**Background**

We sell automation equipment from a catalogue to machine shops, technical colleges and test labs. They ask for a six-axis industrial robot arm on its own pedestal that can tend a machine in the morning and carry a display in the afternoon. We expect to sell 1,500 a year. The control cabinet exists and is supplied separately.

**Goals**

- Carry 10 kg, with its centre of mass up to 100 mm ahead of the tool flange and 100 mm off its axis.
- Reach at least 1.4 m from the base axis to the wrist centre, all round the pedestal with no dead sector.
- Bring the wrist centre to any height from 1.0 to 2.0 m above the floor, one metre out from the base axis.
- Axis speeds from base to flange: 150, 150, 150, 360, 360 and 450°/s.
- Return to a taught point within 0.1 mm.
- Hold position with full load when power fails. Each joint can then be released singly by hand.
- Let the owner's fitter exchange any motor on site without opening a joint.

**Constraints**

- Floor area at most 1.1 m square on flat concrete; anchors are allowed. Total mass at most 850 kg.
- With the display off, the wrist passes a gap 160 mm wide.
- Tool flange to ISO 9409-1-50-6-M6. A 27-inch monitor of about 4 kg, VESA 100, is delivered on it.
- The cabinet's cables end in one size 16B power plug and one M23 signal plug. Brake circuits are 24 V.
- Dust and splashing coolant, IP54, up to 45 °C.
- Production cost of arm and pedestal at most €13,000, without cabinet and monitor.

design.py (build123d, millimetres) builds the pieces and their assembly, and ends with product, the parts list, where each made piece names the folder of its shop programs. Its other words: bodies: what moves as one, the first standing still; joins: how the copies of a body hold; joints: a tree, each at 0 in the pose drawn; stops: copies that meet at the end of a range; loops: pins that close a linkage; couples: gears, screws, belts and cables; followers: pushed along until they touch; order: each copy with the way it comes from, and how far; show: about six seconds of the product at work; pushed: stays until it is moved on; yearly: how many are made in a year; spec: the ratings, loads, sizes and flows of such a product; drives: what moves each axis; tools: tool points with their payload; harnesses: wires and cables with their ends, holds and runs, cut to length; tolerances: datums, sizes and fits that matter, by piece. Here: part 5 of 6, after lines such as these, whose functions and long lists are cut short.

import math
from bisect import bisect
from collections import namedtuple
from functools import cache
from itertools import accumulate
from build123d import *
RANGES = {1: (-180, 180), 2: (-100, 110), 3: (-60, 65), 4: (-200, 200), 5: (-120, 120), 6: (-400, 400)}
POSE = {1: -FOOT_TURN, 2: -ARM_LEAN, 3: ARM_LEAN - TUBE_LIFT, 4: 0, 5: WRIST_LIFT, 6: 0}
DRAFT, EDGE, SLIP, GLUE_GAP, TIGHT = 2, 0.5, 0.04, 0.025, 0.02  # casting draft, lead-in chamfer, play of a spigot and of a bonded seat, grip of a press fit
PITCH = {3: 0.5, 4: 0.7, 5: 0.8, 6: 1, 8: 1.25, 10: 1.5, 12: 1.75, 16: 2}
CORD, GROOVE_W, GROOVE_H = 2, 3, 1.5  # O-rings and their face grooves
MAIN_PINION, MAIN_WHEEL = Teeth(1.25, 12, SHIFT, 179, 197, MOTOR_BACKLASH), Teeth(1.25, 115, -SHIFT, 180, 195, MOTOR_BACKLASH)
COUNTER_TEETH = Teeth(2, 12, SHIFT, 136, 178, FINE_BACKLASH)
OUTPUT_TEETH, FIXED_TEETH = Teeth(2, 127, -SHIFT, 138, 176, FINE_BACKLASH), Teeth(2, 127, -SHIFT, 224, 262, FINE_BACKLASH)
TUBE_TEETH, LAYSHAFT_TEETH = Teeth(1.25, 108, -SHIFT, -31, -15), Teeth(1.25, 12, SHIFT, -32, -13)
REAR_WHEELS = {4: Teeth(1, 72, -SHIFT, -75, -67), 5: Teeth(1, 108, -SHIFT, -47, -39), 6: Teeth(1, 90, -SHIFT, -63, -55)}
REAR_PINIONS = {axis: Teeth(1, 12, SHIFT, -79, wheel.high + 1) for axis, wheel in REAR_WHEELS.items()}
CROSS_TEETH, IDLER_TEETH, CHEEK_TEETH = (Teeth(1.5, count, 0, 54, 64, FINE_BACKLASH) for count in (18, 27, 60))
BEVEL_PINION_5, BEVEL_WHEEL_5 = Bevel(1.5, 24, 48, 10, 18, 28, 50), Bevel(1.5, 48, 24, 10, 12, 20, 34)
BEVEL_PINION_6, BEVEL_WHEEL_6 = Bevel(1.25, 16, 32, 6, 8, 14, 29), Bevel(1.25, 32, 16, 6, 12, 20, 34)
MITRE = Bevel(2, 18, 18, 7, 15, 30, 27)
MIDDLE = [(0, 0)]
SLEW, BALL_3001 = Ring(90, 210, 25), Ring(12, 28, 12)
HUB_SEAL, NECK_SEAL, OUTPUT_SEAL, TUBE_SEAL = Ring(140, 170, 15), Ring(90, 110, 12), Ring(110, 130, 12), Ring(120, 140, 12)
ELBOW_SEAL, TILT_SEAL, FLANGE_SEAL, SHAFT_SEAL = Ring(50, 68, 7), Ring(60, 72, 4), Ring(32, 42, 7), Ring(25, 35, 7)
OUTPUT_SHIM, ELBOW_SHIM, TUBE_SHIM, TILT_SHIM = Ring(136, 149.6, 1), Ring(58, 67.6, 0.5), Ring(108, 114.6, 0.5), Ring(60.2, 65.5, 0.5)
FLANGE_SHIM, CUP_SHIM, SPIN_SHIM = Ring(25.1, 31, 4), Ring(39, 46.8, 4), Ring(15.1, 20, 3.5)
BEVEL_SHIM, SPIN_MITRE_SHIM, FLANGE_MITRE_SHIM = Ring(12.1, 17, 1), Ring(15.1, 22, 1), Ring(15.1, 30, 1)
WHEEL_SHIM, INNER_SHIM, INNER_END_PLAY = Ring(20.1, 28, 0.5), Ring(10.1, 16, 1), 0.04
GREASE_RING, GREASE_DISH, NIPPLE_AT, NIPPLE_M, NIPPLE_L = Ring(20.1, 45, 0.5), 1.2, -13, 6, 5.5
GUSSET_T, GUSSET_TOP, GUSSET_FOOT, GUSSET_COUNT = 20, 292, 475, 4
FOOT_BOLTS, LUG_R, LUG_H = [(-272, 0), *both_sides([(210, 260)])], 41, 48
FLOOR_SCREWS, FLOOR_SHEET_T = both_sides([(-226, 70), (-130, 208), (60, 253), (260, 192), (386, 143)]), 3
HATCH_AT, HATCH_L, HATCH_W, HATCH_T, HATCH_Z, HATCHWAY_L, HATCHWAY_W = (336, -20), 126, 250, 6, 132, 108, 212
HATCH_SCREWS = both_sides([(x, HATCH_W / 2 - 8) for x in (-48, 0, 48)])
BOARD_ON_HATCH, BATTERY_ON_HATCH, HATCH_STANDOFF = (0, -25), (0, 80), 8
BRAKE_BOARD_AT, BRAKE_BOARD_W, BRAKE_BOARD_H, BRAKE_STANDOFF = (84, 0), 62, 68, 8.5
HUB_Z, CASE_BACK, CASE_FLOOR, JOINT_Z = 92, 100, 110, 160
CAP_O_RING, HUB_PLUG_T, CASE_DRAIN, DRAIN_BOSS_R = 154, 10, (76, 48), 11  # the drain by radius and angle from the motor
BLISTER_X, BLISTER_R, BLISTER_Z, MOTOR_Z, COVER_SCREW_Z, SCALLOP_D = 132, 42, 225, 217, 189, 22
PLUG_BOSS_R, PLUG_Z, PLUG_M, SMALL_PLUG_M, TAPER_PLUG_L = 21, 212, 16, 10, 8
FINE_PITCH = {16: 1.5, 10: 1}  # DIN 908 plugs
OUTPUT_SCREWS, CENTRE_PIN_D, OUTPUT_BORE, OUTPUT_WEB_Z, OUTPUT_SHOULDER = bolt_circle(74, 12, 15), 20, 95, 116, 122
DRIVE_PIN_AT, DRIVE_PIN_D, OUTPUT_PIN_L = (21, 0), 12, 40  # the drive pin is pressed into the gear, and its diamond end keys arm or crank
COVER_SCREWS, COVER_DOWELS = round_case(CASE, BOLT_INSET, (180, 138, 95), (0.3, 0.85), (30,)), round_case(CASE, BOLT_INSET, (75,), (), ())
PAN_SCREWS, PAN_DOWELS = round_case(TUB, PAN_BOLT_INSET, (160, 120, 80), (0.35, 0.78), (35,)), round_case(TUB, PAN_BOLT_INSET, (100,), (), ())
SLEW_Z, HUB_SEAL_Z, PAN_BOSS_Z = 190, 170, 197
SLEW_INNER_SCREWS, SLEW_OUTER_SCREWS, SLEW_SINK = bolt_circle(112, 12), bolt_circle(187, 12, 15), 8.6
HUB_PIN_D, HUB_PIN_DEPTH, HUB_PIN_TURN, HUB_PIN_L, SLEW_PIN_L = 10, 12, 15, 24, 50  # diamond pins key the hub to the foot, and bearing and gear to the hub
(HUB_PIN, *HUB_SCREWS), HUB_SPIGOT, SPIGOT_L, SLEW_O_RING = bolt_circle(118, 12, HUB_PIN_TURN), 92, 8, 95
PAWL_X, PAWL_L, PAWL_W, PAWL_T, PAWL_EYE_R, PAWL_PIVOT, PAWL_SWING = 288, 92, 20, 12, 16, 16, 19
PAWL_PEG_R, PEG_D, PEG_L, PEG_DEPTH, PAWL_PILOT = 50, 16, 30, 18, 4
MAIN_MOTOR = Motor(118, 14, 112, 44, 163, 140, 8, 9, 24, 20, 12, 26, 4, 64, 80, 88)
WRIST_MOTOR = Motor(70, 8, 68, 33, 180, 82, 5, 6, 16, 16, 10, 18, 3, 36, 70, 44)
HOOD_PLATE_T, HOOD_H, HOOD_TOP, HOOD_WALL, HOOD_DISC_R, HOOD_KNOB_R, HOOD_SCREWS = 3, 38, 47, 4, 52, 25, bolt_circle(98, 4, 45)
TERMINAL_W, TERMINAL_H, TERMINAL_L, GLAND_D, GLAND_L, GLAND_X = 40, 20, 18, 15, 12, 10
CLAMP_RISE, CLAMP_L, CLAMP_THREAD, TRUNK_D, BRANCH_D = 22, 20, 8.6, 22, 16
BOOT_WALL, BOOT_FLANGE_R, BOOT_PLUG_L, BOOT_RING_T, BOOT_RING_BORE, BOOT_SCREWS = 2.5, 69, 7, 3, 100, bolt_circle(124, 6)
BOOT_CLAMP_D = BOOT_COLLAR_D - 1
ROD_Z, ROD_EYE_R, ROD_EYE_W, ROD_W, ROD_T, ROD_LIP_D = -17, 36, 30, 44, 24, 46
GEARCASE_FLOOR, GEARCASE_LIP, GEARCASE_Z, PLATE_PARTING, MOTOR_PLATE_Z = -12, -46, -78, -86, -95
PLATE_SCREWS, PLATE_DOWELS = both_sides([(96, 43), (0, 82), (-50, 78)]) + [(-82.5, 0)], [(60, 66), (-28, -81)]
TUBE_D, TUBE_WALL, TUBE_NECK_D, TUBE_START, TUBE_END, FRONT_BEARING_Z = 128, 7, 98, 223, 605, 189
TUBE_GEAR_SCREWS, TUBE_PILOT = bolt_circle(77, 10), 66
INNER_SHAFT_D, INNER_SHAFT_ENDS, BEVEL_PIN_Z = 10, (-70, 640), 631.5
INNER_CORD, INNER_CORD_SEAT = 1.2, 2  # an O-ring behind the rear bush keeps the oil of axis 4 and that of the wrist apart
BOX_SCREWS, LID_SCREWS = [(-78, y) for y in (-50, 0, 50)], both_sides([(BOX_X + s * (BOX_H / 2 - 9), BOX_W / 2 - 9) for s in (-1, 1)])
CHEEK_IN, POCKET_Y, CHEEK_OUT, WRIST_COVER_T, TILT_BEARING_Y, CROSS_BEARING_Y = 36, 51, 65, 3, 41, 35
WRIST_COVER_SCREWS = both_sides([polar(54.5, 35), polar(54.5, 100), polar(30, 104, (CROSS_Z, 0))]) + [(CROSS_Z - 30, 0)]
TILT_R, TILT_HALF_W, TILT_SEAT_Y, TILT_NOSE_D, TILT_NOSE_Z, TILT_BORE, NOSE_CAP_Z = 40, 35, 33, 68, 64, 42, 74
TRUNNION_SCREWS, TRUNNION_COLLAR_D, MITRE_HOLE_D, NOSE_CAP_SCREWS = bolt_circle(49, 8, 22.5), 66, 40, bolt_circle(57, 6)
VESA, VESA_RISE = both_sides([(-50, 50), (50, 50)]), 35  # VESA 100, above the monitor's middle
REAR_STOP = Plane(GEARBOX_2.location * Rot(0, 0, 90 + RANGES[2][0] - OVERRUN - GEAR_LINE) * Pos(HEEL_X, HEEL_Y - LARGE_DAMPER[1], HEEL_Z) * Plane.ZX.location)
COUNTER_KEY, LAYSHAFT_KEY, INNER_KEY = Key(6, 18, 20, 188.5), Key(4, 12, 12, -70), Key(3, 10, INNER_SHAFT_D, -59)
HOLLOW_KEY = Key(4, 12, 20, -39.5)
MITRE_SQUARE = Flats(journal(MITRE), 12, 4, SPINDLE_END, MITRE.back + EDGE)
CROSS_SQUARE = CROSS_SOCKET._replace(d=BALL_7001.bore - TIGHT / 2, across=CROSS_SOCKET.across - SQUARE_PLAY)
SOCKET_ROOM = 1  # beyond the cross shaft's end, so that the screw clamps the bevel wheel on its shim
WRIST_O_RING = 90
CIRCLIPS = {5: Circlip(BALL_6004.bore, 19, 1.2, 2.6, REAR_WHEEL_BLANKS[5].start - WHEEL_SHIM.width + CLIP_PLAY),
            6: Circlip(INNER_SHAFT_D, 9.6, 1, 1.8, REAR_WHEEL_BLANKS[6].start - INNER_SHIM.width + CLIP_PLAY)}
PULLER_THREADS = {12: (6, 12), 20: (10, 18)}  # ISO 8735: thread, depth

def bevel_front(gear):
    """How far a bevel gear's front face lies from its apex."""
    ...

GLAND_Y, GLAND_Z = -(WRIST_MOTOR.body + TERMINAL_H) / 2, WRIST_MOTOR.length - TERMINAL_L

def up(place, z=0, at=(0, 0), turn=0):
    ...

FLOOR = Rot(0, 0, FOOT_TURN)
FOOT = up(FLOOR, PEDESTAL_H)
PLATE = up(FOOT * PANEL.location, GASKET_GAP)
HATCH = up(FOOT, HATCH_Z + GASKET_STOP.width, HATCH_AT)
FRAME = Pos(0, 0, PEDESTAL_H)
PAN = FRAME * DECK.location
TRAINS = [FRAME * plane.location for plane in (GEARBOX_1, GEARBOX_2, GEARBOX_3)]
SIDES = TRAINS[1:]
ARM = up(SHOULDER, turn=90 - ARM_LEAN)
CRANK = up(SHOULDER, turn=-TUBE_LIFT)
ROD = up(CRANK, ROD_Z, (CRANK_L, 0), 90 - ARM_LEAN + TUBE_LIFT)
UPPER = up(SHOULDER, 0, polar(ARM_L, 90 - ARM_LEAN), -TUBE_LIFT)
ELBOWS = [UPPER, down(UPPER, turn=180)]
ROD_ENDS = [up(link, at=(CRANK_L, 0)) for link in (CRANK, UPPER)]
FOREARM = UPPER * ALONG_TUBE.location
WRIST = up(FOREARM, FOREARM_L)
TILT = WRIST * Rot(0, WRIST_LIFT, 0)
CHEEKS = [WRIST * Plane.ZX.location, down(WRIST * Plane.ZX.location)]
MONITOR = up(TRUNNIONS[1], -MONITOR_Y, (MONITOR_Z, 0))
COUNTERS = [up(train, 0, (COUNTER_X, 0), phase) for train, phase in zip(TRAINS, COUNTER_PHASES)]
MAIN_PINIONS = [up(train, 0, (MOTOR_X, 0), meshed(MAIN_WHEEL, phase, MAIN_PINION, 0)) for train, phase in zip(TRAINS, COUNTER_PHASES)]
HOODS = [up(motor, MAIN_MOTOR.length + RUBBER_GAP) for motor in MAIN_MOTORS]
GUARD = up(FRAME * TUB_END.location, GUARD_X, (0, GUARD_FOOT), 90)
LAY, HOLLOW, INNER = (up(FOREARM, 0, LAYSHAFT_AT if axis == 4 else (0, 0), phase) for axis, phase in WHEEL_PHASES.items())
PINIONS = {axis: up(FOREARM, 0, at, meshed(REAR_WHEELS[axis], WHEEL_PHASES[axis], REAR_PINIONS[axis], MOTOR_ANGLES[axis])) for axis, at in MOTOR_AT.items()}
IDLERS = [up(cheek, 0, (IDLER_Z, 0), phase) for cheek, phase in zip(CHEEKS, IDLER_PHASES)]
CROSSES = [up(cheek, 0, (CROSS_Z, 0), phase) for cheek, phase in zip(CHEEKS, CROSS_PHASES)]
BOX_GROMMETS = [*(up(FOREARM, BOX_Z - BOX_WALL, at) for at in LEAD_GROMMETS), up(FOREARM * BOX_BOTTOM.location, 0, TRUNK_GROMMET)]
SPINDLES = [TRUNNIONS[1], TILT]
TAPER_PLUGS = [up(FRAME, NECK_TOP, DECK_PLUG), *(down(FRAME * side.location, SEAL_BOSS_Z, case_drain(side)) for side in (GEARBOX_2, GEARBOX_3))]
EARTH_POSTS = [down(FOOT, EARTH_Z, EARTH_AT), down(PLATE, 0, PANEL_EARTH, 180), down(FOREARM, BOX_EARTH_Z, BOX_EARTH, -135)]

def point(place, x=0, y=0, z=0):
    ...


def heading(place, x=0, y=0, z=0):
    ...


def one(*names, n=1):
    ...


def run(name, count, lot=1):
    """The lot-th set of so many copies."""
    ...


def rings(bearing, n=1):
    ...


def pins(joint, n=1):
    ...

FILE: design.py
def outer(bearing, *numbers):
    return [rings(bearing, n)[0] for n in numbers]


def inner(bearing, *numbers):
    return [rings(bearing, n)[1] for n in numbers]


def put(copies, place, x=0, y=0, z=0):
    """A step of assembly: the copies come from that offset in the place's coordinates."""
    travel = math.hypot(x, y, z)
    return {"put": [copies] if isinstance(copies, str) else copies, "from": heading(place, x / travel, y / travel, z / travel), "travel": travel}


def group(name, first, *steps):
    return {"group": name, "steps": [{"put": [first] if isinstance(first, str) else first}, *steps]}


WHITE, BLACK = "#f1ede0 paint", "black paint"
IRON, GEAR_STEEL, MILD, C45, CAST_ALU, SHEET_ALU = "ductile iron", "case-hardening steel 16MnCr5", "mild steel S235", "steel C45", "aluminium A356", "aluminium 5052-H32"
MADE = [
    (MILD, BLACK, ["Floor plate", "Column", "Gusset", "Top plate"]),
    (IRON, WHITE, ["Foot", "Gearbox pan", "Frame", "Shoulder cover", "Lower arm", "Crank", "Tie rod", "Arm tube", "Wrist housing", "Tilt body"]),
    (CAST_ALU, WHITE, ["Motor hood", "Upper arm housing", "Motor plate", "Connection box"]),
    (MILD, WHITE, ["Floor sheet", "Connector plate", "Button guard", "Hatch", "Hub cap", "Cable guard", "Clamp bracket", "Boot ring", "Motor tray"]),
    ("structural steel S355", WHITE, ["Lifting lug"]),
    (SHEET_ALU, WHITE, ["Hood plate", "Box lid", "Wrist cover"]),
    (SHEET_ALU, BLACK, ["Monitor bracket"]),
    (C45, WHITE, ["Elbow cap", "Nose cap"]),
    ("alloy steel 42CrMo4", WHITE, ["Stop pin"]),
    (C45, "blackened steel", ["Pawl sleeve", "Backing ring", "Axis 1 hub"]),
    ("wear steel 450 HB", "blackened steel", ["Stop pawl"]),
    ("alloy steel 42CrMo4", "blackened steel", ["Rod pin", "Elbow shaft", "Trunnion", "Tool flange"]),
    (C45, "steel", ["Hollow shaft", "Inner shaft", "Bearing carrier"]),
    (GEAR_STEEL, "ground steel", ["Fixed gear", "Output gear", "Countershaft", "Main wheel", "Main pinion", "Tube gear", "Layshaft", "Gear wheel 4", "Gear wheel 5", "Gear wheel 6",
                                  "Pinion 4", "Pinion 5", "Pinion 6", "Cross shaft", "Idler gear", "Tilt gear", "Spin gear", "Idler pin"]),
    ("rubber NBR", "black rubber", ["Plate gasket", "Button membrane", "Neck boot", "Motor gasket", "Hood gasket"]),  # 40 Shore A
    ("foam", "black rubber", ["Hatch gasket", "Lid gasket", "Floor gasket"]),  # closed cells
    ("FR4", "green plastic", ["Measurement board", "Brake board"])]
# Cap screws are of class 12.9. Those of the fixed gear take 40 N m, those of hub and output gears 68 N m, on degreased faces.
STANDARD = {  # all screws but those of earth and monitor are set with thread locker, which also seals their holes
    "ISO7089 M16": ["Foot washer"], "ISO7089 M8": ["Wrist washer", "Main motor washer"], "ISO7089 M5": ["Wrist motor washer"], "ISO7040 M5": ["Box nut"],
    "ISO4762 M12x25": ["Lug screw"], "ISO4762 M10x40": ["Hub screw", "Output screw"], "ISO4762 M8x80": ["Fixed gear screw", "Wrist screw"], "ISO4762 M8x45": ["Cover screw"],
    "ISO4762 M8x30": ["Slewing bearing screw", "Pawl screw"], "ISO4762 M8x25": ["Pan screw", "Main motor screw"], "ISO4762 M8x20": ["Rod pin screw"],
    "ISO4762 M6x40": ["Tail clamp screw"], "ISO4762 M6x35": ["Foot clamp screw"], "ISO4762 M6x18": ["Flange screw"], "ISO4762 M5x45": ["Hood screw"], "ISO4762 M5x25": ["Tube gear screw"],
    "ISO4762 M5x20": ["Motor plate screw"], "ISO4762 M5x16": ["Elbow cap screw", "Wrist motor screw"], "ISO4762 M4x20": ["Trunnion screw"], "ISO4762 M4x16": ["Monitor screw"],
    "ISO4762 M4x45": ["Draw screw"], "ISO4762 M4x12": ["Nose cap screw"],
    "ISO4762 M5x14": ["Box screw"], "ISO4762 M3x12": ["Standoff screw"], "ISO4762 M3x8": ["Signal socket screw"], "ISO4762 M3x5": ["Brake board screw"],
    "ISO7380 M6x20": ["Arm clamp screw"], "ISO7380 M6x16": ["Floor sheet screw", "Connector plate screw", "Tray screw", "End screw"],
    "ISO7380 M6x12": ["Hub cap screw", "Guard screw", "Clamp bracket screw", "Frame clamp screw", "Deck clip screw"], "ISO7380 M5x8": ["Earth screw"],
    "ISO7380 M4x16": ["Hatch screw"], "ISO7380 M4x12": ["Lid screw", "Hood nose screw", "Boot screw"], "ISO7380 M4x10": ["Wrist cover screw"],
    "ISO7380 M4x8": ["Power socket screw", "Keeper screw"], "ISO7380 M4x6": ["Board screw"],
    "ISO2338 12x30": ["Foot dowel"], "ISO2338 8x20": ["Case dowel"], "ISO2338 5x16": ["Plate dowel"], "ISO2338 4x24": ["Main pinion pin"],
    "ISO2338 3x16": ["Wrist pinion pin"], "ISO2338 3x14": ["Bevel pin"]}
PAINTED_OVER = [f"{name} screw" for name in ("Lug", "Cover", "Pan", "Main motor", "Hood", "Hood nose", "Hatch", "Hub cap", "Guard", "Elbow cap", "Tray", "Lid", "Wrist cover", "Arm clamp", "Tail clamp", "Motor plate", "Wrist motor")]
BEARINGS = {  # as sold, and grams of the outer and inner ring
    "Slewing": ("bolted crossed roller bearing 90 x 210 x 25, static 77 kN, plain holes and one pin hole", 2900, 2000), "Output": ("taper roller bearing 32922, 110 x 150 x 25, static 224 kN", 420, 830),
    "Counter": ("cylindrical roller bearing NJ204, 20 x 47 x 14, static 22 kN", 75, 35), "Large": ("ball bearing 61822-2RS C4, 110 x 140 x 16, static 26 kN", 340, 160),
    "Tube": ("ball bearing 61818 C4, 90 x 115 x 13, static 22 kN", 190, 90), "Rod": ("sealed spherical roller bearing 25 x 52 x 23, static 44 kN", 135, 65),
    "Elbow": ("taper roller bearing 32008, 40 x 68 x 19", 89, 181), "Small": ("ball bearing 6901, 12 x 24 x 6", 7, 4), "Shaft": ("ball bearing 6004-2RS, 20 x 42 x 12", 46, 23),
    "Layshaft": ("double-row angular contact ball bearing 3001-2RS, 12 x 28 x 12, dynamic 6.2 kN, static 3.7 kN", 21, 10),
    "Cross": ("angular contact ball bearing 7001, 12 x 28 x 8, static 3 kN", 15, 7),  # in pairs, back to back
    "Spin": ("taper roller bearing 30202, 15 x 35 x 11.75, static 14 kN", 16, 34),
    "Tilt": ("angular contact ball bearing 71812, 60 x 78 x 10, static 15 kN", 68, 32),
    "Flange": ("taper roller bearing 32005, 25 x 47 x 15", 38, 72)}


def bought(name, material, finish, grams, **more):
    return {"bought": name, "material": material, "finish": finish, "grams": grams, **more}


def bevel(gear, grams, **more):
    return bought(f"bevel gear, module {gear.module}, {gear.count} teeth, case-hardened and lapped", GEAR_STEEL, "ground steel", grams, **more)


def threads(points, d, z0, z1, male=False, pitch=None):
    return [{"male": male, "d": d, "pitch": pitch or PITCH[d], "from": [*at, z0], "to": [*at, z1]} for at in points]


MAIN_SERVO = "AC servo motor 262 V 2 kW, 7.6 N m rated, 20 N m peak, 3000 rpm, 5 A, with resolver and 24 V brake 12 N m"
WRIST_SERVO = "AC servo motor 262 V 450 W, 1.1 N m rated, 3.3 N m peak, 4000 rpm, 1.5 A, with resolver and 24 V brake 2 N m"
P_CLIP = "P-clip 10 mm, band 15 wide, rubber-lined steel, M6"

PIECES = {
    **{name: {"folder": name.lower().replace(" ", "_"), "material": material, "finish": finish} for material, finish, names in MADE for name in names},
    **{name: {"bought": size, **({"finish": WHITE} if name in PAINTED_OVER else {})} for size, names in STANDARD.items() for name in names},
    "Foot bolt": {"bought": "ISO4017 M16x70", "finish": "blackened steel"},
    **{f"{name} bearing {ring} ring": bought(sold, "bearing steel 100Cr6", "ground steel", g) for name, (sold, *grams) in BEARINGS.items() for ring, g in zip(("outer", "inner"), grams)},
    **{f"{name} seal": bought("rotary shaft seal {} x {} x {}, type A, nbr".format(*ring), "rubber NBR", WHITE if ring is TUBE_SEAL else "black rubber", grams) for name, ring, grams in (
        ("Hub", HUB_SEAL, 230), ("Neck", NECK_SEAL, 83), ("Output", OUTPUT_SEAL, 100), ("Tube", TUBE_SEAL, 108), ("Elbow", ELBOW_SEAL, 25), ("Tilt", TILT_SEAL, 11), ("Flange", FLANGE_SEAL, 9),
        ("Shaft", SHAFT_SEAL, 7))},
    **{f"{name} shim": bought("ground shim ring {} x {} x {}, in steps of 0.025".format(*ring), "spring steel", "steel", grams) for name, ring, grams in (
        ("Output", OUTPUT_SHIM, 24), ("Elbow", ELBOW_SHIM, 3.7), ("Tube", TUBE_SHIM, 4.5), ("Tilt", TILT_SHIM, 2), ("Flange", FLANGE_SHIM, 8), ("Cup", CUP_SHIM, 16.5), ("Spin", SPIN_SHIM, 3.7),
        ("Bevel", BEVEL_SHIM, 0.9), ("Spin mitre", SPIN_MITRE_SHIM, 1.6), ("Flange mitre", FLANGE_MITRE_SHIM, 4.1), ("Wheel", WHEEL_SHIM, 1.2), ("Inner shaft", INNER_SHIM, 0.9))},
    **{f"{name} O-ring": {"bought": f"ORING {bore}x{CORD}"} for name, bore in (("Main motor", MAIN_MOTOR.o_ring), ("Wrist motor", WRIST_MOTOR.o_ring), ("Wrist", WRIST_O_RING), ("Hub cap", CAP_O_RING), ("Hub", SLEW_O_RING))},
    "Inner shaft O-ring": {"bought": f"ORING {INNER_SHAFT_D}x{INNER_CORD}"},
    "Bevel pinion 5": bevel(BEVEL_PINION_5, 79), "Bevel pinion 6": bevel(BEVEL_PINION_6, 16), "Mitre gear": bevel(MITRE, 63),
    **{f"Bevel wheel {n}": bevel(gear, grams, threads=threads(MIDDLE, 4, CROSS_SQUARE.low - SOCKET_ROOM, round(bevel_front(gear), 1))) for n, gear, grams in ((5, BEVEL_WHEEL_5, 198), (6, BEVEL_WHEEL_6, 80))},
    "Pawl peg": bought(f"hardened and ground dowel pin ISO8734 {PEG_D}x{PEG_L}, 60 HRC", "bearing steel 100Cr6", "ground steel", 47),
    "Centre pin": bought(f"hardened and ground dowel pin ISO8735 {CENTRE_PIN_D}x{OUTPUT_PIN_L} with puller thread and air flat", "bearing steel 100Cr6", "ground steel", 85,
                         threads=threads(MIDDLE, PULLER_THREADS[CENTRE_PIN_D][0], OUTPUT_PIN_L, OUTPUT_PIN_L - PULLER_THREADS[CENTRE_PIN_D][1])),
    "Drive pin": bought(f"hardened and ground diamond locating pin {DRIVE_PIN_D} x {OUTPUT_PIN_L} with press-fit shank p6 and puller thread, 60 HRC", "bearing steel 100Cr6", "ground steel", 25,
                        threads=threads(MIDDLE, PULLER_THREADS[DRIVE_PIN_D][0], 0, PULLER_THREADS[DRIVE_PIN_D][1])),
    **{name: bought(f"hardened and ground diamond locating pin {HUB_PIN_D} x {length}, 60 HRC", "bearing steel 100Cr6", "ground steel", grams) for name, length, grams in (
        ("Hub pin", HUB_PIN_L, 12), ("Fixed gear pin", SLEW_PIN_L, 22))},
    "Main motor stator": bought(MAIN_SERVO, "aluminium", WHITE, 7600, threads=threads(HOOD_SCREWS, 5, MAIN_MOTOR.length, MAIN_MOTOR.length - 12)),
    "Main motor rotor": bought(MAIN_SERVO, "steel", "steel", 2500),
    "Wrist motor stator": bought(WRIST_SERVO, "aluminium", WHITE, 1900, threads=threads([(s * GLAND_X, GLAND_Y) for s in (-1, 1)], 12, GLAND_Z, GLAND_Z + 8, pitch=1.5)),
    "Wrist motor rotor": bought(WRIST_SERVO, "steel", "steel", 750),
    "Lead gland": bought("brass cable gland M12 x 1.5", "brass", "brass", 12, threads=threads(MIDDLE, 12, 0, -6, True, 1.5)),
    "Oil plug": bought("screw plug DIN908 M16x1.5 with captive sealing ring", "steel", WHITE, 24, threads=threads(MIDDLE, PLUG_M, 0, -0.75 * PLUG_M, True, FINE_PITCH[PLUG_M])),
    "Small oil plug": bought("screw plug DIN908 M10x1 with captive sealing ring", "steel", WHITE, 7, threads=threads(MIDDLE, SMALL_PLUG_M, 0, -0.75 * SMALL_PLUG_M, True, FINE_PITCH[SMALL_PLUG_M])),
    "Taper plug": bought("taper screw plug DIN906 M10x1, coated with thread sealant", "steel", WHITE, 3.9, threads=threads(MIDDLE, SMALL_PLUG_M, 0, -TAPER_PLUG_L, True, FINE_PITCH[SMALL_PLUG_M])),
    "Grease nipple": bought("grease nipple DIN71412 A M6x1, taper thread", "steel", "zinc steel", 3, threads=threads(MIDDLE, NIPPLE_M, 0, -NIPPLE_L, True)),
    "Grease ring": bought("sheet steel grease retaining ring for bearings 20 x 47", "steel", "zinc steel", 5),
    "Main wheel key": bought("parallel key DIN6885 A 6x6x18", C45, "steel", 5), "Key": bought("parallel key DIN6885 A 4x4x12", C45, "steel", 1.4),
    "Inner shaft key": bought("parallel key DIN6885 A 3x3x10", C45, "steel", 0.7), "Lead clip": bought("snap-on cable clip for four leads", "PA6", "white plastic", 3),
    "Countershaft shim": bought("support ring DIN988 20 x 28 x 2", "spring steel", "steel", 5), "Shim": bought("shim ring DIN988 12 x 17 x 1", "spring steel", "steel", 1),
    "Rod pin washer": bought("heavy washer 8.4 x 34 x 4", "steel", "zinc steel", 27),
    "End washer": bought("heavy washer 6.4 x 18 x 2.5", "steel", "zinc steel", 4.4), "Keeper washer": bought("large washer 4.3 x 16 x 1.5", "steel", "zinc steel", 2),
    "Gasket stop": bought("spacer ring 4.3 x 8 x 2", "steel", "zinc steel", 0.6),
    "Floor gasket stop": bought("spacer ring 6.4 x 12 x 4", "steel", "zinc steel", 2.5),
    **{f"{name} washer": bought(f"serrated lock washer DIN6798 A M{size}", "spring steel", "zinc steel", grams) for name, size, grams in (("Earth", 5, 0.3), ("Lid", 4, 0.15))},
    "Outer thrust washer": bought("bronze thrust washer 12 x 22 x 0.8", "phosphor bronze", "bronze", 1.8), "Output end cap": bought("end cap seal 95 x 10, nbr", "rubber NBR", "black rubber", 75),
    "Hatch standoff": bought("male-female hexagon standoff M4 x 8 + 6", "brass", "brass", 2.8, threads=threads(MIDDLE, 4, 0, -HATCH_T, True) + threads(MIDDLE, 4, HATCH_STANDOFF, HATCH_STANDOFF - 6)),
    "Deck clip": bought(P_CLIP, "zinc steel", "zinc steel", 9.3), "Deck clip liner": bought(P_CLIP, "rubber", "black rubber", 1.5, flexible=True),
    **{f"Circlip {n}": bought(f"shaft circlip DIN 471 {clip.shaft} x {clip.thick}", "spring steel", "blackened steel", grams, flexible=True) for (n, clip), grams in zip(CIRCLIPS.items(), (1.3, 0.4))},
    **{f"{name} diamond pin": bought(f"hardened diamond locating pin {size}", "tool steel O1", "ground steel", grams) for name, size, grams in (
        ("Case", "8 x 20", 7), ("Wrist", "8 x 20", 7), ("Plate", "5 x 16", 2), ("Foot", "12 x 30", 23))},
    "Thrust washer": bought("bronze thrust washer 12 x 24 x 2.8", "phosphor bronze", "bronze", 8), "Needle bearing": bought("needle bearing HK1210, 12 x 16 x 10", "bearing steel 100Cr6", "steel", 5),
    "Shaft bush": bought("flanged bush 10 x 12 x 9, PTFE lined", "phosphor bronze", "bronze", 3), "End cap seal": bought("end cap seal 42 x 7, nbr", "rubber NBR", "black rubber", 14),
    "Standoff": bought("hexagon standoff M3 x 8.5", "brass", "brass", 1.3, threads=threads(MIDDLE, 3, 0, BRAKE_STANDOFF)),
    "Hood grommet": bought("split rubber grommet, bore 10, hole 24", "rubber NBR", "black rubber", 4), "Box grommet": bought("split rubber grommet, bore 15, hole 32", "rubber NBR", "black rubber", 7),
    **{f"{count}-lead grommet": bought(f"split rubber grommet for {count.lower()} cables, hole 32", "rubber NBR", "black rubber", 8) for count in ("Two", "Four")},
    **{f"{name} clamp": bought(f"hinged cable clamp {d:g} mm, rubber lined, foot with steel nut M6", "PA6", "black plastic", grams, threads=threads(MIDDLE, 6, 0, CLAMP_THREAD))
       for name, d, grams in (("Trunk", TRUNK_D, 14), ("Boot", BOOT_CLAMP_D, 15), ("Arm", BRANCH_D, 11), ("Motor cable", BRANCH_D, 11))},
    "Axis 2 damper": bought("polyurethane buffer 30 x 20, 95 Shore A, with steel stud M8", "TPU", WHITE, 28, threads=threads(MIDDLE, 8, 0, -10, True)),
    "Axis 3 damper": bought("polyurethane buffer 25 x 15, 95 Shore A, with steel stud M6", "TPU", WHITE, 17, threads=threads(MIDDLE, 6, 0, -10, True)),
    "Backup battery": bought("lithium battery pack 7.2 V 2.6 Ah for the turn counters, with fuse and protection", "ABS", "black plastic", 70),
    "Power socket": bought("heavy-duty panel socket, size 16B, 32 poles and earth, 500 V 16 A", "aluminium", "grey paint", 200),
    "Signal socket": bought("M23 panel socket, 12 poles", "brass", "nickel", 55),
    "Monitor": bought("monitor 27 inch, VESA 100", "ABS", "#14162a plastic", 2600, threads=threads(VESA, 4, 0, 10)),
    "Monitor screen": bought("monitor 27 inch, VESA 100", "glass", "#dfe5f7 plastic", 1600)}

MAIN_AXES, WRIST_AXES = (1, 2, 3), (4, 5, 6)
GASKET_STOPS = run("Gasket stop", len(HATCH_SCREWS + LID_SCREWS + BOOT_SCREWS))
LID_STOPS, BOOT_STOPS = GASKET_STOPS[len(HATCH_SCREWS):-len(BOOT_SCREWS)], GASKET_STOPS[-len(BOOT_SCREWS):]
WHEEL_RINGS = ["Grease ring-1", *run("Wheel shim", 2)]
BODIES = {
    "base": ["Floor plate-1"],
    "frame": [*one("Frame", "Gearbox pan", "Hub seal", "Neck seal", "Pawl sleeve", "Pawl screw", "Cable guard", "Clamp bracket", "Motor cable clamp", "Deck clip", "Deck clip liner", "Deck clip screw"),
              *one("Neck boot", "Boot ring", "Boot clamp", "Grease nipple"), "Axis 2 damper-2", "Small oil plug-3", *run("Taper plug", 3), *run("Frame clamp screw", 2), *BOOT_STOPS, *run("Boot screw", len(BOOT_SCREWS)),
              *outer("Slewing", 1), *outer("Output", 1, 2, 3, 4), *outer("Counter", 1, 2, 3, 4, 5, 6),
              *[copy for name, count in (
                  ("Slewing bearing screw", len(SLEW_OUTER_SCREWS)), ("Pan screw", len(PAN_SCREWS)), ("Case dowel", 3), ("Case diamond pin", 3), ("Pawl peg", 2), ("Shoulder cover", 2), ("Cover screw", 2 * len(COVER_SCREWS)),
                  ("Oil plug", 4), ("Hub cap", 2), ("Hub cap screw", 6), ("Lifting lug", 2), ("Lug screw", 2), ("Output seal", 2), ("Main motor stator", 3), ("Main motor O-ring", 3),
                  ("Main motor screw", 12), ("Hood plate", 3), ("Motor hood", 3), ("Hood screw", 12), ("Hood grommet", 3), ("Guard screw", 2), ("Clamp bracket screw", 2),
                  ("Main motor washer", 12), ("Motor gasket", 3), ("Hood gasket", 3), ("Hood nose screw", 6), ("Hub cap O-ring", 2), ("Output shim", 2)) for copy in run(name, count)]],
    "stop pawl": ["Stop pawl-1"],
    **{f"countershaft {n}": [*one("Countershaft", "Main wheel", "Main wheel key", "Countershaft shim", n=n), WHEEL_RINGS[n - 1], *inner("Counter", 2 * n - 1, 2 * n)] for n in MAIN_AXES},
    **{f"rotor {n}": one("Main motor rotor", "Main pinion", "Main pinion pin", n=n) for n in MAIN_AXES},
    "lower arm": [*one("Lower arm", "Output gear", "Output end cap", "Centre pin", "Drive pin", "Axis 2 damper", "Axis 3 damper"), *run("Output screw", 12), *inner("Output", 1, 2), *outer("Large", 1),
                  *run("Arm clamp", 2), *run("Arm clamp screw", 2), *run("Elbow shaft", 2), *inner("Elbow", 1, 2)],
    "crank": [*one("Crank", "Rod pin", "Backing ring", "Rod pin washer", "Rod pin screw"), *one("Output gear", "Output end cap", "Centre pin", "Drive pin", n=2), *run("Output screw", 12, 2),
              *inner("Output", 3, 4), *inner("Large", 1), *inner("Rod", 1)],
    "tie rod": ["Tie rod-1", *outer("Rod", 1, 2)],
    "upper arm": [*one("Upper arm housing", "Tube seal", "Motor plate", "Small oil plug", "Motor tray", "Connection box", "Box lid", "Tail clamp screw"), "Arm clamp-3",
                  *one("Tube shim", "Lid gasket", "Box grommet", "Two-lead grommet", "Four-lead grommet", "Lead clip"), *LID_STOPS, *run("Lid washer", 4), *one("Earth washer", "Earth screw", n=3),
                  *one("Rod pin", "Backing ring", "Rod pin washer", "Rod pin screw", n=2), *inner("Rod", 2), *outer("Elbow", 1, 2), *outer("Large", 2), *outer("Tube", 1), *outer("Layshaft", 1), *outer("Small", 1),
                  *[copy for name, count in (
                      ("Elbow seal", 2), ("Elbow cap", 2), ("Elbow cap screw", 6), ("Plate dowel", 1), ("Plate diamond pin", 1), ("Motor plate screw", len(PLATE_SCREWS)), ("Wrist motor stator", 3), ("Wrist motor O-ring", 3),
                      ("Wrist motor washer", 12), ("Wrist motor screw", 12), ("Lead gland", 6), ("Tray screw", 4), ("Box screw", 3), ("Box nut", 3), ("Lid screw", 4), ("Elbow shim", 2)) for copy in run(name, count)]],
    "layshaft": [*one("Layshaft", "Gear wheel 4", "Key"), *run("Shim", 2), *inner("Layshaft", 1), *inner("Small", 1)],
    **{f"rotor {axis}": [f"Pinion {axis}-1", *one("Wrist motor rotor", "Wrist pinion pin", n=axis - 3)] for axis in WRIST_AXES},
    "forearm": [*one("Arm tube", "Tube gear", "Bearing carrier", "Wrist housing", "Wrist O-ring", "Wrist diamond pin"), "Small oil plug-2", *inner("Large", 2), *inner("Tube", 1),
                *outer("Shaft", 1, 2), *outer("Cross", 1, 2, 3, 4), *outer("Tilt", 1, 2),
                *[copy for name, count in (("Tube gear screw", len(TUBE_GEAR_SCREWS)), ("Wrist washer", 4), ("Wrist screw", 4), ("Keeper washer", 2), ("Keeper screw", 2), ("Idler pin", 2), ("Thrust washer", 2),
                                           ("Wrist cover", 2), ("Wrist cover screw", 2 * len(WRIST_COVER_SCREWS)), ("Tilt seal", 2), ("Shaft seal", 2), ("Outer thrust washer", 2)) for copy in run(name, count)]],
    "drive shaft 5": [*one("Hollow shaft", "Circlip 5", "Bevel pinion 5", "Inner shaft O-ring"), "Key-2", "Wheel shim-3", *run("Shaft bush", 2), *inner("Shaft", 1, 2)],
    "drive shaft 6": [*one("Inner shaft", "Circlip 6", "Inner shaft key", "Bevel pinion 6", "Bevel pin"), *run("Inner shaft shim", 2)],
    **{f"wheel {n}": [f"Gear wheel {n}-1"] for n in (5, 6)},
    **{f"cross shaft {n + 4}": [*one("Cross shaft", "Bevel shim", "Draw screw", n=n), f"Bevel wheel {n + 4}-1", *inner("Cross", 2 * n - 1, 2 * n)] for n in (1, 2)},
    **{f"idler {n + 4}": one("Idler gear", "Needle bearing", n=n) for n in (1, 2)},
    "tilt body": [*one("Tilt body", "Tilt gear", "Tilt shim", "Trunnion", "Nose cap", "Flange seal", "End cap seal", "Cup shim"), *run("Trunnion screw", 2 * len(TRUNNION_SCREWS)), *run("Nose cap screw", 6),
                  *inner("Tilt", 1, 2), *outer("Spin", 1, 2), *outer("Flange", 1, 2)],
    "spin gear": [*one("Spin gear", "End washer", "End screw", "Spin mitre shim", "Spin shim"), *inner("Spin", 1, 2)],
    "mitre": ["Mitre gear-1"],
    "flange": [*one("Tool flange", "Flange shim", "Flange mitre shim", "Monitor bracket", "Monitor", "Monitor screen"), *one("Mitre gear", "End washer", "End screw", n=2), *inner("Flange", 1, 2),
               *run("Flange screw", 6), *run("Monitor screw", 4)]}

BEARING_SEATS = {  # for each copy, what its outer and its inner ring are pressed on; the other rings are clamped by screws, are bonded, or float
    "Output": [(holder, f"Output gear-{n}") for n in (1, 2) for holder in ("Frame-1", f"Shoulder cover-{n}")],
    "Counter": [(holder, f"Countershaft-{n}") for n, holders in enumerate((("Gearbox pan-1", "Frame-1"), ("Frame-1", "Shoulder cover-1"), ("Frame-1", "Shoulder cover-2")), 1) for holder in holders],
    "Large": [("Lower arm-1",), ("Upper arm housing-1",)], "Tube": [("Upper arm housing-1",)],
    "Rod": [("Tie rod-1",)] * 2, "Elbow": [("Upper arm housing-1", f"Elbow shaft-{n}") for n in (1, 2)],
    "Layshaft": [("Upper arm housing-1", "Layshaft-1")], "Small": [("Motor plate-1",)], "Spin": [("Trunnion-1", "Spin gear-1")] * 2,
    "Shaft": [(None, "Hollow shaft-1"), ("Bearing carrier-1", "Hollow shaft-1")], "Cross": [("Wrist housing-1",)] * 4,
    "Tilt": [("Wrist housing-1",)] * 2, "Flange": [("Tilt body-1", "Tool flange-1")] * 2}
PRESSED = [  # seals, grommets and ISO 2338 m6 pins get their grip from their own oversize, and are drawn at their nominal size
    *[pair for name, seats in BEARING_SEATS.items() for n, holders in enumerate(seats, 1) for pair in zip(rings(name, n), holders) if pair[1]],
    ("Stop pin-1", "Foot-1"), ("Hub seal-1", "Gearbox pan-1"), ("Neck seal-1", "Frame-1"), ("Tube seal-1", "Upper arm housing-1"), ("Flange seal-1", "Nose cap-1"),
    ("Shaft seal-1", "Tube gear-1"), ("Shaft seal-2", "Bearing carrier-1"), ("Two-lead grommet-1", "Connection box-1"), ("Four-lead grommet-1", "Connection box-1"),
    ("End cap seal-1", "Tilt body-1"), ("Bearing carrier-1", "Arm tube-1"),
    ("Bevel pinion 5-1", "Hollow shaft-1"), ("Bevel pinion 6-1", "Inner shaft-1"), ("Bevel pin-1", "Inner shaft-1"), ("Centre pin-1", "Lower arm-1"), ("Centre pin-2", "Crank-1"),
    ("Drive pin-1", "Output gear-1"), ("Drive pin-2", "Output gear-2"), ("Hub pin-1", "Axis 1 hub-1"), ("Fixed gear pin-1", "Axis 1 hub-1"), ("Wrist diamond pin-1", "Arm tube-1"),
    ("Mitre gear-2", "Tool flange-1"), *[(pin, "Top plate-1") for pin in pins("Foot")],
    *[(pin, "Frame-1") for n in MAIN_AXES for pin in pins("Case", n)], *[(pin, "Upper arm housing-1") for pin in pins("Plate")],
    *[pair for n in (1, 2) for pair in (
        (f"Output seal-{n}", "Frame-1"), (f"Pawl peg-{n}", "Gearbox pan-1"), (f"Elbow shaft-{n}", "Lower arm-1"), (f"Elbow seal-{n}", "Upper arm housing-1"),
        (f"Shaft bush-{n}", "Hollow shaft-1"), (f"Tilt seal-{n}", "Wrist housing-1"),
        (f"Output end cap-{n}", f"Output gear-{n}"), (f"Needle bearing-{n}", f"Idler gear-{n}"), (f"Idler pin-{n}", "Wrist housing-1"))],
    *[pair for n in MAIN_AXES for pair in (
        one("Main wheel", "Countershaft", n=n), one("Main pinion pin", "Main motor rotor", n=n), one("Wrist pinion pin", "Wrist motor rotor", n=n))]]
# Retaining compound takes up the play of the pinions, whose cross pins carry the torque, and of the bevel wheels on their squares. It also locks the inner rings on the tube,
# the keyed wheel and the rear inner ring on the layshaft, and the inner rings of axis 5: these slide together in the housing, where no anvil could back them.
BONDED = [*[pair for n in MAIN_AXES for pair in (one("Main pinion", "Main motor rotor", n=n), (f"Pinion {n + 3}-1", f"Wrist motor rotor-{n}"))],
          *[(f"Bevel wheel {n + 4}-1", f"Cross shaft-{n}") for n in (1, 2)], *[(ring, "Arm tube-1") for ring in (*inner("Large", 2), *inner("Tube", 1))],
          *[(copy, "Layshaft-1") for copy in ("Gear wheel 4-1", *inner("Small", 1))], *zip(inner("Tilt", 1, 2), one("Tilt gear", "Trunnion"))]
# Pan, shoulder covers, motor plate, elbow caps, wrist covers, trunnions and nose cap lie on a film of flange sealant, which isn't drawn
WELDED = [("Column-1", "Floor plate-1"), ("Top plate-1", "Column-1"), *[(gusset, to) for gusset in run("Gusset", GUSSET_COUNT) for to in one("Floor plate", "Column", "Top plate")]]  # MAG fillets


def hinge(name, on, moves, place, **more):
    return {"name": name, "type": "hinge", "on": on, "moves": moves, "at": point(place), "axis": heading(place, z=1), **more}


def axis_joint(n, on, moves, place):
    return hinge(f"axis {n}", on, moves, place, range=[end - POSE[n] for end in RANGES[n]], after={f"axis {other}": 0 for other in RANGES if other != n})


def shaft_joint(body, on, place, z):
    return hinge(body, on, body, up(place, z))


MITRE_MIDDLE = (MITRE_SQUARE.low + MITRE.back) / 2
JOINTS = [
    axis_joint(1, "base", "frame", up(FRAME, SLEW_Z + SLEW.width / 2)), axis_joint(2, "frame", "lower arm", ARM), axis_joint(3, "lower arm", "upper arm", UPPER),
    axis_joint(4, "upper arm", "forearm", up(FOREARM, FRONT_BEARING_Z)), axis_joint(5, "forearm", "tilt body", CHEEKS[0]), axis_joint(6, "tilt body", "flange", up(TILT, TILT_NOSE_Z)),
    shaft_joint("crank", "frame", SIDES[1], HUB_Z), shaft_joint("tie rod", "crank", ROD, 0),
    hinge("stop pawl", "frame", "stop pawl", up(FRAME, PAN_BOSS_Z - PAWL_T / 2, (PAWL_X, 0)), range=[-PAWL_SWING, PAWL_SWING]),
    *[shaft_joint(f"countershaft {n}", "frame", COUNTERS[n - 1], JOINT_Z) for n in MAIN_AXES], *[shaft_joint(f"rotor {n}", "frame", MAIN_PINIONS[n - 1], MOTOR_Z) for n in MAIN_AXES],
    shaft_joint("layshaft", "upper arm", LAY, GEARCASE_LIP), *[shaft_joint(f"rotor {n}", "upper arm", PINIONS[n], MOTOR_PLATE_Z) for n in WRIST_AXES],
    shaft_joint("drive shaft 5", "forearm", HOLLOW, TUBE_START), shaft_joint("drive shaft 6", "forearm", INNER, TUBE_START),
    *[shaft_joint(f"cross shaft {n + 5}", "forearm", CROSSES[n], POCKET_Y) for n in (0, 1)], *[shaft_joint(f"idler {n + 5}", "forearm", IDLERS[n], IDLER_TEETH.low) for n in (0, 1)],
    shaft_joint("wheel 5", "upper arm", HOLLOW, HOLLOW_KEY.middle), shaft_joint("wheel 6", "upper arm", INNER, INNER_KEY.middle),
    shaft_joint("spin gear", "forearm", SPINDLES[0], TILT_BEARING_Y), shaft_joint("mitre", "tilt body", SPINDLES[0], MITRE_MIDDLE)]
# The tie rod closes the parallelogram. Two keys and a square carry the wrist's drives past axes 4 and 5, whose turns add to those of the shafts:
# each of these gears turns as one with its shaft, and stands here as a body of its own that is tied to it
LOOPS = [{"between": ["tie rod", "upper arm"], "at": point(ROD_ENDS[1], z=ROD_Z), "axis": heading(UPPER, z=1)},
         *[{"between": [wheel, shaft], "at": point(place, x=d / 2, z=z), "axis": heading(place, z=1)} for wheel, shaft, place, d, z in (
             ("wheel 5", "drive shaft 5", HOLLOW, *HOLLOW_KEY[2:]), ("wheel 6", "drive shaft 6", INNER, *INNER_KEY[2:]), ("mitre", "spin gear", SPINDLES[0], MITRE_SQUARE.across, MITRE_MIDDLE))]]


def couple(follows, drive, ratio, *between):
    return {"follows": follows, "drive": drive, "ratio": ratio, "between": list(between)}


LAST_STAGE, CHEEK_STAGE = OUTPUT_TEETH.count / COUNTER_TEETH.count, CHEEK_TEETH.count / IDLER_TEETH.count
REAR_STAGES = {n: REAR_WHEELS[n].count / REAR_PINIONS[n].count for n in WRIST_AXES}
COUPLES = [
    couple("countershaft 1", "axis 1", LAST_STAGE, "Countershaft-1", "Fixed gear-1"), couple("countershaft 2", "axis 2", -LAST_STAGE, "Countershaft-2", "Output gear-1"),
    couple("countershaft 3", "crank", -LAST_STAGE, "Countershaft-3", "Output gear-2"),
    *[couple(f"rotor {n}", f"countershaft {n}", -MAIN_WHEEL.count / MAIN_PINION.count, *one("Main pinion", "Main wheel", n=n)) for n in MAIN_AXES],
    couple("layshaft", "axis 4", -TUBE_TEETH.count / LAYSHAFT_TEETH.count, "Layshaft-1", "Tube gear-1"),
    couple("mitre", "axis 6", -1, "Mitre gear-1", "Mitre gear-2"),
    couple("idler 5", "axis 5", -CHEEK_STAGE, "Idler gear-1", "Tilt gear-1"), couple("idler 6", "spin gear", -CHEEK_STAGE, "Idler gear-2", "Spin gear-1"),
    *[couple(f"cross shaft {n + 4}", f"idler {n + 4}", -IDLER_TEETH.count / CROSS_TEETH.count, *one("Cross shaft", "Idler gear", n=n)) for n in (1, 2)],
    *[couple(f"drive shaft {n}", f"cross shaft {n}", gear.mate / gear.count, f"Bevel pinion {n}-1", f"Bevel wheel {n}-1") for n, gear in ((5, BEVEL_PINION_5), (6, BEVEL_PINION_6))],
    *[couple(f"rotor {n}", shaft, -REAR_STAGES[n], f"Pinion {n}-1", f"Gear wheel {n}-1") for n, shaft in zip(WRIST_AXES, ("layshaft", "wheel 5", "wheel 6"))]]


def countershaft_steps(n):
    """The bearings come apart: their inner rings are pressed on here, their outer rings into the castings. A yoke then lowers the shaft in mesh with its large gear."""
    place = COUNTERS[n - 1]
    return [group(f"countershaft {n}", f"Countershaft-{n}", put(f"Main wheel key-{n}", place, x=20), put(f"Main wheel-{n}", place, z=50),
                  put(WHEEL_RINGS[n - 1], place, z=30), put(inner("Counter", 2 * n), place, z=30), put(f"Countershaft shim-{n}", place, z=-30), put(inner("Counter", 2 * n - 1), place, z=-30))]


def motor_group(name, kind, n, pinion, place, z):
    """A spigot centres a main motor. A wrist motor slides under its loose screws until its pinion just runs free at the wheel's tightest place, and is tightened there."""
    return group(name, one(f"{kind} motor stator", f"{kind} motor rotor", n=n), put(pinion, place, z=z), put(f"{kind} pinion pin-{n}", place, x=80), put(f"{kind} motor O-ring-{n}", place, z=2 * z),
                 *([put(run("Lead gland", 2, n), place, z=z / 2)] if kind == "Wrist" else []))


def output_groups(n):
    """The cones are pressed on the output gear, and the two outer rings into the cover, at the bench."""
    side = SIDES[n - 1]
    return [group(f"gear set {n + 1}", f"Output gear-{n}", put(inner("Output", 2 * n - 1), side, z=-60), put(inner("Output", 2 * n), side, z=40), put(f"@countershaft {n + 1}", side, x=90)),
            group(f"shoulder cover {n}", f"Shoulder cover-{n}", *[put(copies, side, z=-80) for copies in (f"Output shim-{n}", outer("Output", 2 * n), outer("Counter", 2 * n + 2))])]


def gearbox_steps(n):
    side = SIDES[n - 1]
    return [put(copies, side, z=150) for copies in (
        f"Output seal-{n}", outer("Output", 2 * n - 1), outer("Counter", 2 * n + 1), f"@gear set {n + 1}",
        pins("Case", n + 1), f"@shoulder cover {n}", run("Cover screw", len(COVER_SCREWS), n), run("Oil plug", 2, n), f"Lifting lug-{n}", f"Lug screw-{n}")]


def cheek_steps(n):
    """The cross shaft slides into its bearings; from the open back, shim and bevel wheel slide on its square. The mesh is tried dry, then the wheel is bonded and screwed home."""
    cheek = CHEEKS[n - 1]
    return [*[put(copies, cheek, z=60) for copies in (rings("Cross", 2 * n - 1), rings("Cross", 2 * n), f"Keeper washer-{n}", f"Keeper screw-{n}", f"Cross shaft-{n}")],
            *[{"put": [copy], "path": [heading(cheek, z=CROSS_SQUARE.low - CROSS_BEARING_Y - EDGE), heading(WRIST, z=-100)]} for copy in (f"Bevel shim-{n}", f"Bevel wheel {n + 4}-1")],
            *[put(copies, cheek, z=60) for copies in (f"Draw screw-{n}", f"Tilt seal-{n}", rings("Tilt", n), f"Idler pin-{n}", f"Thrust washer-{n}", f"@idler {n}", f"Outer thrust washer-{n}")]]


def earth_steps(n, z):
    return [put(copy, EARTH_POSTS[n - 1], z=z) for copy in one("Earth washer", "Earth screw", n=n)]


BENCH_WORK = [
    *[step for n in MAIN_AXES for step in countershaft_steps(n)], group("gear set 1", "Fixed gear-1", put("@countershaft 1", PAN, x=90)), *output_groups(1), *output_groups(2),
    *[motor_group(f"motor {n}", "Main", n, f"Main pinion-{n}", MAIN_PINIONS[n - 1], -40) for n in MAIN_AXES],
    *[motor_group(f"motor {n}", "Wrist", n - 3, f"Pinion {n}-1", PINIONS[n], 40) for n in WRIST_AXES],
    group("pan", "Gearbox pan-1", *[put(copies, FRAME, z=120) for copies in ("Hub seal-1", rings("Slewing"), run("Slewing bearing screw", 12), outer("Counter", 1))],
          put("@hub", FRAME, z=-80), *[put(copies, FRAME, z=140) for copies in ("Hub O-ring-2", "@gear set 1", run("Fixed gear screw", 12))]),
    group("connector plate", "Connector plate-1", put(run("Standoff", 4), PLATE, z=-30), put("Brake board-1", PLATE, z=-30), put(run("Brake board screw", 4), PLATE, z=-30), *earth_steps(2, 30),
          *[put(copies, PLATE, z=50) for copies in ("Button membrane-1", "Button guard-1", run("Standoff screw", 4), one("Power socket", "Signal socket"), run("Power socket screw", 4), run("Signal socket screw", 4))]),
    group("hatch", "Hatch-1", *[put(copies, HATCH, z=-40) for copies in (run("Hatch standoff", 6), one("Measurement board", "Backup battery"), run("Board screw", 6))]),
    group("foot", "Foot-1", put("Stop pin-1", FOOT, z=80), put("Trunk clamp-1", FOOT, z=-120), *earth_steps(1, 120),
          put("Foot clamp screw-1", FOOT, z=60), *[put(copies, PLATE, z=60) for copies in ("Plate gasket-1", "@connector plate", run("Connector plate screw", 6))]),
    group("lower arm", "Lower arm-1", *[{"put": [f"Arm clamp-{n}"], "path": [heading(ARM, z=-20), heading(ARM, x=x)]} for n, x in ((1, -400), (2, 280))],
          put(run("Arm clamp screw", 2), ARM, z=50), put("Axis 2 damper-1", ARM, y=40), put("Axis 3 damper-1", ARM, y=-40), put(rings("Large"), ARM, z=-40),
          {"put": ["Crank-1"], "path": [heading(CRANK, z=40), heading(CRANK, x=300)]},
          *[put(copies, CRANK, z=160) for copies in ("Backing ring-1", "@tie rod", "Rod pin-1")], put("Rod pin washer-1", CRANK, z=-50), put("Rod pin screw-1", CRANK, z=-50)),
    group("drive shaft unit", "Hollow shaft-1", put("Inner shaft O-ring-1", FOREARM, z=-20), put("Shaft bush-1", FOREARM, z=-20), put("@bearing carrier", FOREARM, z=60),
          put(rings("Shaft", 2), FOREARM, z=60), put("Bevel pinion 5-1", FOREARM, z=50), put("Shaft bush-2", FOREARM, z=20), put("@inner shaft", FOREARM, z=720)),
    group("upper arm", "Upper arm housing-1", put(rings("Large", 2), FOREARM, z=60), put("Tube seal-1", FOREARM, z=40), put("Arm tube-1", FOREARM, z=260),
          *[put(copies, FOREARM, z=-260) for copies in ("Tube shim-1", rings("Tube"), "@layshaft")],  # a sleeve over the layshaft presses on its bearing's outer ring
          {"put": ["@tube gear"], "path": [heading(FOREARM, z=-10), heading(FOREARM, x=-3), heading(FOREARM, z=-250)]}, put(run("Tube gear screw", len(TUBE_GEAR_SCREWS)), FOREARM, z=-260),
          put("@drive shaft unit", FOREARM, z=700), put(rings("Shaft"), FOREARM, z=-260),
          *[{"put": [key], "path": [heading(shaft, x=8), heading(FOREARM, z=-260)]} for key, shaft in (("Key-2", HOLLOW), ("Inner shaft key-1", INNER))],
          *[put(copies, FOREARM, z=-260) for copies in (
              "Gear wheel 5-1", "Wheel shim-3", "Circlip 5-1", "Gear wheel 6-1", "Inner shaft shim-2", "Circlip 6-1",
              "Gear wheel 4-1", "Shim-1", pins("Plate"), "@motor plate", run("Motor plate screw", len(PLATE_SCREWS)), "Small oil plug-1",
              *[copies for n in (1, 2, 3) for copies in (f"@motor {n + 3}", run("Wrist motor washer", 4, n), run("Wrist motor screw", 4, n))], "@motor tray")],
          put(run("Tray screw", 2), UPPER, z=40), put(run("Tray screw", 2, 2), UPPER, z=-40), put("Lead clip-1", FOREARM, y=-40)),
    group("tilt body", "Tilt body-1", *[put(copies, TILT, z=90) for copies in (rings("Flange"), one("Flange shim", "Cup shim"), rings("Flange", 2), "Nose cap-1", run("Nose cap screw", 6), "Flange seal-1", "Tool flange-1")],
          *[put(copies, TILT, z=-90) for copies in ("Flange mitre shim-1", "Mitre gear-2", "End washer-2", "End screw-2", "End cap seal-1")]),

    group("wrist", "Wrist housing-1", *cheek_steps(1), *cheek_steps(2), put("@tilt body", WRIST, z=120),
          put("Tilt shim-1", CHEEKS[0], z=60), put("Tilt gear-1", CHEEKS[0], z=60), put(run("Trunnion screw", 8), CHEEKS[0], z=60), put("@trunnion", CHEEKS[1], z=80), put(run("Trunnion screw", 8, 2), CHEEKS[1], z=60),
          *[put(copies, CHEEKS[n - 1], z=30) for n in (1, 2) for copies in (f"Wrist cover-{n}", run("Wrist cover screw", len(WRIST_COVER_SCREWS), n))],
          put("Small oil plug-2", WRIST, x=30), put("Wrist O-ring-1", WRIST, z=-20))]
SMALL_WORK = [
    group("tie rod", "Tie rod-1", put(rings("Rod"), ROD, z=40), put(rings("Rod", 2), ROD, z=40)),
    group("inner shaft", "Inner shaft-1", put("Inner shaft shim-1", INNER, z=30), put("Bevel pinion 6-1", INNER, z=30), put("Bevel pin-1", INNER, x=30)),
    group("layshaft", "Layshaft-1", put("Shim-2", LAY, z=30), put(rings("Layshaft"), LAY, z=30), put("Key-1", LAY, x=20)),
    group("motor plate", "Motor plate-1", put(rings("Small"), LAY, z=30)),
    group("connection box", "Connection box-1", *[put(f"{name} grommet-1", place, z=-20) for name, place in zip(("Two-lead", "Four-lead", "Box"), BOX_GROMMETS)], *earth_steps(3, 80)),
    group("motor tray", "Motor tray-1", put("@connection box", FOREARM, z=-60), put(run("Box screw", 3), FOREARM, z=-90), put(run("Box nut", 3), FOREARM, z=20)),
    group("tube gear", "Tube gear-1", put("Shaft seal-1", FOREARM, z=20)), group("bearing carrier", "Bearing carrier-1", put("Shaft seal-2", FOREARM, z=-20)),
    *[group(f"hood plate {n}", f"Hood plate-{n}", put(f"Hood grommet-{n}", HOODS[n - 1], z=20)) for n in MAIN_AXES],
    group("hub", "Axis 1 hub-1", put(one("Fixed gear pin", "Hub O-ring"), FOOT, z=30), put("Hub pin-1", FOOT, z=-30)),
    group("trunnion", "Trunnion-1", put(rings("Spin"), CHEEKS[1], z=-20), *[put(copies, CHEEKS[1], z=50) for copies in ("Spin shim-1", rings("Spin", 2), "Spin gear-1")],
          *[put(copy, CHEEKS[1], z=-30) for copy in one("Spin mitre shim", "Mitre gear", "End washer", "End screw")]),
    *[group(f"idler {n}", f"Idler gear-{n}", put(f"Needle bearing-{n}", IDLERS[n - 1], z=20)) for n in (1, 2)]]
ROBOT = group(
    "robot", "Frame-1", put("Neck seal-1", FRAME, z=60), put("Axis 2 damper-2", REAR_STOP.location, z=40),
    *[put(f"Taper plug-{n}", place, z=30) for n, place in enumerate(TAPER_PLUGS, 1)],
    *[put(copies, FRAME, z=-130) for copies in (outer("Counter", 2), pins("Case"), "@pan", run("Pan screw", len(PAN_SCREWS)), "Small oil plug-3", run("Pawl peg", 2), "Stop pawl-1", "Pawl sleeve-1", "Pawl screw-1")],
    *gearbox_steps(1), *gearbox_steps(2), put("@foot", FRAME, z=-80), put(run("Hub screw", len(HUB_SCREWS)), FRAME, z=-180),
    {"put": ["@boot"], "path": [heading(FRAME, z=25), heading(FRAME, y=18), heading(FRAME, z=520)]}, put([*run("Boot screw", len(BOOT_SCREWS)), "Grease nipple-1"], FRAME, z=80),
    {"put": ["@clamp bracket"], "path": [heading(FRAME, z=25), heading(FRAME, x=70), heading(FRAME, y=50), heading(FRAME, z=480)]},
    put(one("Deck clip", "Deck clip liner"), FRAME, z=520), put([*run("Clamp bracket screw", 2), "Deck clip screw-1"], FRAME, z=80),
    *[put(copies, TRAINS[n - 1], z=220) for n in MAIN_AXES for copies in (f"@motor {n}", run("Main motor washer", 4, n), run("Main motor screw", 4, n), f"Motor gasket-{n}", f"@hood plate {n}", f"Hood gasket-{n}")],
    put("@lower arm", FRAME, z=400),
    *[put(copies, SIDES[n - 1], z=180) for n in (1, 2) for copies in (one("Centre pin", "Drive pin", n=n), run("Output screw", 12, n), f"Output end cap-{n}", f"Hub cap O-ring-{n}", f"Hub cap-{n}", run("Hub cap screw", 3, n))],
    put("Backing ring-2", UPPER, z=-30), put("@upper arm", UPPER, y=180),
    *[put(copies, ELBOWS[n - 1], z=80) for n in (1, 2) for copies in (f"Elbow shaft-{n}", f"Elbow seal-{n}", rings("Elbow", n), f"Elbow shim-{n}", f"Elbow cap-{n}", run("Elbow cap screw", 3, n))],
    {"put": ["Rod pin-2"], "path": [heading(UPPER, z=66), heading(UPPER, y=-150)]},
    put("Rod pin washer-2", UPPER, z=-70), put("Rod pin screw-2", UPPER, z=-70), put("Arm clamp-3", UPPER, y=-80), put("Tail clamp screw-1", UPPER, z=60),
    *[put(copies, WRIST, z=260) for copies in ("Wrist diamond pin-1", "@wrist", run("Wrist washer", 4), run("Wrist screw", 4))],
    *[put(copies, TRAINS[n - 1], z=60) for n in MAIN_AXES for copies in (f"Motor hood-{n}", run("Hood screw", 4, n))],
    *[put(run("Hood nose screw", 2, n), TRAINS[n - 1], z=-40) for n in MAIN_AXES], put("Cable guard-1", GUARD, z=60), put(run("Guard screw", 2), GUARD, z=60),
    *[put(copies, FOREARM, z=-30) for copies in (LID_STOPS, "Lid gasket-1", "Box lid-1", run("Lid washer", 4), run("Lid screw", 4))],
    *[put(copies, HATCH, z=60) for copies in (run("Gasket stop", 6), "Hatch gasket-1", "@hatch", run("Hatch screw", 6))],
    *[put(copies, FOOT, z=-30) for copies in (run("Floor gasket stop", len(FLOOR_SCREWS)), "Floor gasket-1", "Floor sheet-1", run("Floor sheet screw", len(FLOOR_SCREWS)))])
ORDER = [
    {"put": ["Floor plate-1"]}, put("Column-1", FLOOR, z=50), *[put(f"Gusset-{k + 1}", up(FLOOR, turn=360 * k / GUSSET_COUNT), x=300) for k in range(GUSSET_COUNT)], put("Top plate-1", FLOOR, z=50),
    *SMALL_WORK, group("clamp bracket", "Clamp bracket-1", put(["Boot clamp-1", "Motor cable clamp-1"], FRAME, y=40), put(run("Frame clamp screw", 2), FRAME, y=-50)),
    group("boot", "Neck boot-1", put(BOOT_STOPS, FRAME, z=30), put("Boot ring-1", FRAME, z=230)), *BENCH_WORK, ROBOT,
    put(pins("Foot"), FOOT, z=50), put("@robot", FOOT, z=100),
    *[{"put": [copy], "path": [heading(FOOT, z=80), heading(FOOT, 2 * x, 2 * y)]} for n, (x, y) in enumerate(FOOT_BOLTS, 1) for copy in one("Foot washer", "Foot bolt", n=n)],
    put("Monitor bracket-1", TILT, z=50), put(run("Flange screw", 6), TILT, z=50), put(one("Monitor", "Monitor screen"), MONITOR, z=50), put(run("Monitor screw", 4), MONITOR, z=-30)]

# Electrics. The controller stands in its own cabinet. The two contactors of its stop chain cut the drives and the brakes' supply itself, and the brakes close.
#   Power socket: three phases and earth from each of the six drives, up to 262 V (axes 1 to 3: 5 A, 13 A peak; 4 to 6: 1.5 A, 4.5 A peak); the brakes' supply,
#   24 V, 2.7 A (fuse 4 A); and 24 V, 0.6 A (fuse 1.5 A) for the release buttons, which is live only while the controller's service key is held.
#   Its two leading earth contacts bond foot and connector plate, and pole 28 the connection box, each by a screw of its own.
#   Signal socket: 24 V, 0.3 A (fuse 0.5 A) and RS-485 for the measurement board, which makes 3.3 V for itself and 12 V for the resolvers' carrier (2 V, 5 mA each);
#   without that supply it pulses the resolvers from the 7.2 V battery, 0.3 mA on average, and goes on counting turns. The counts are set with each joint at its marks.
#   The "Manipulator" harness reaches every motor, brake and resolver, and earths each motor; the screens meet at the measurement board, and the link's screen earths them.
# The monitor is the robot's load
BRAKE_AMPS = {axis: 0.6 if axis in MAIN_AXES else 0.3 for axis in RANGES}
BRAKE_NETS, LINK_NETS = ("+24V_BRAKES", "GND", "+24V_SERVICE"), ("+24V_IN", "GND", "LINK_A", "LINK_B", "SCREEN")
CORE_COLOURS, POWER_COLOURS = ("white", "brown", "green", "yellow", "grey", "pink", "screen"), ("black", "brown", "grey", "green-yellow", "red", "blue")


def resolver_nets(axis):
    """Each winding has a twisted pair of its own."""
    return ("EXC_P", "EXC_N", f"SIN{axis}", "MID", f"COS{axis}", "MID", "SCREEN")


def power_cores(axis):
    """Net, colour and current of each pin of a motor's plug."""
    amps = 5 if axis in MAIN_AXES else 1.5
    return list(zip((f"U{axis}", f"V{axis}", f"W{axis}", "PE", f"BRAKE{axis}", "GND"), POWER_COLOURS, (amps, amps, amps, 0, BRAKE_AMPS[axis], BRAKE_AMPS[axis])))
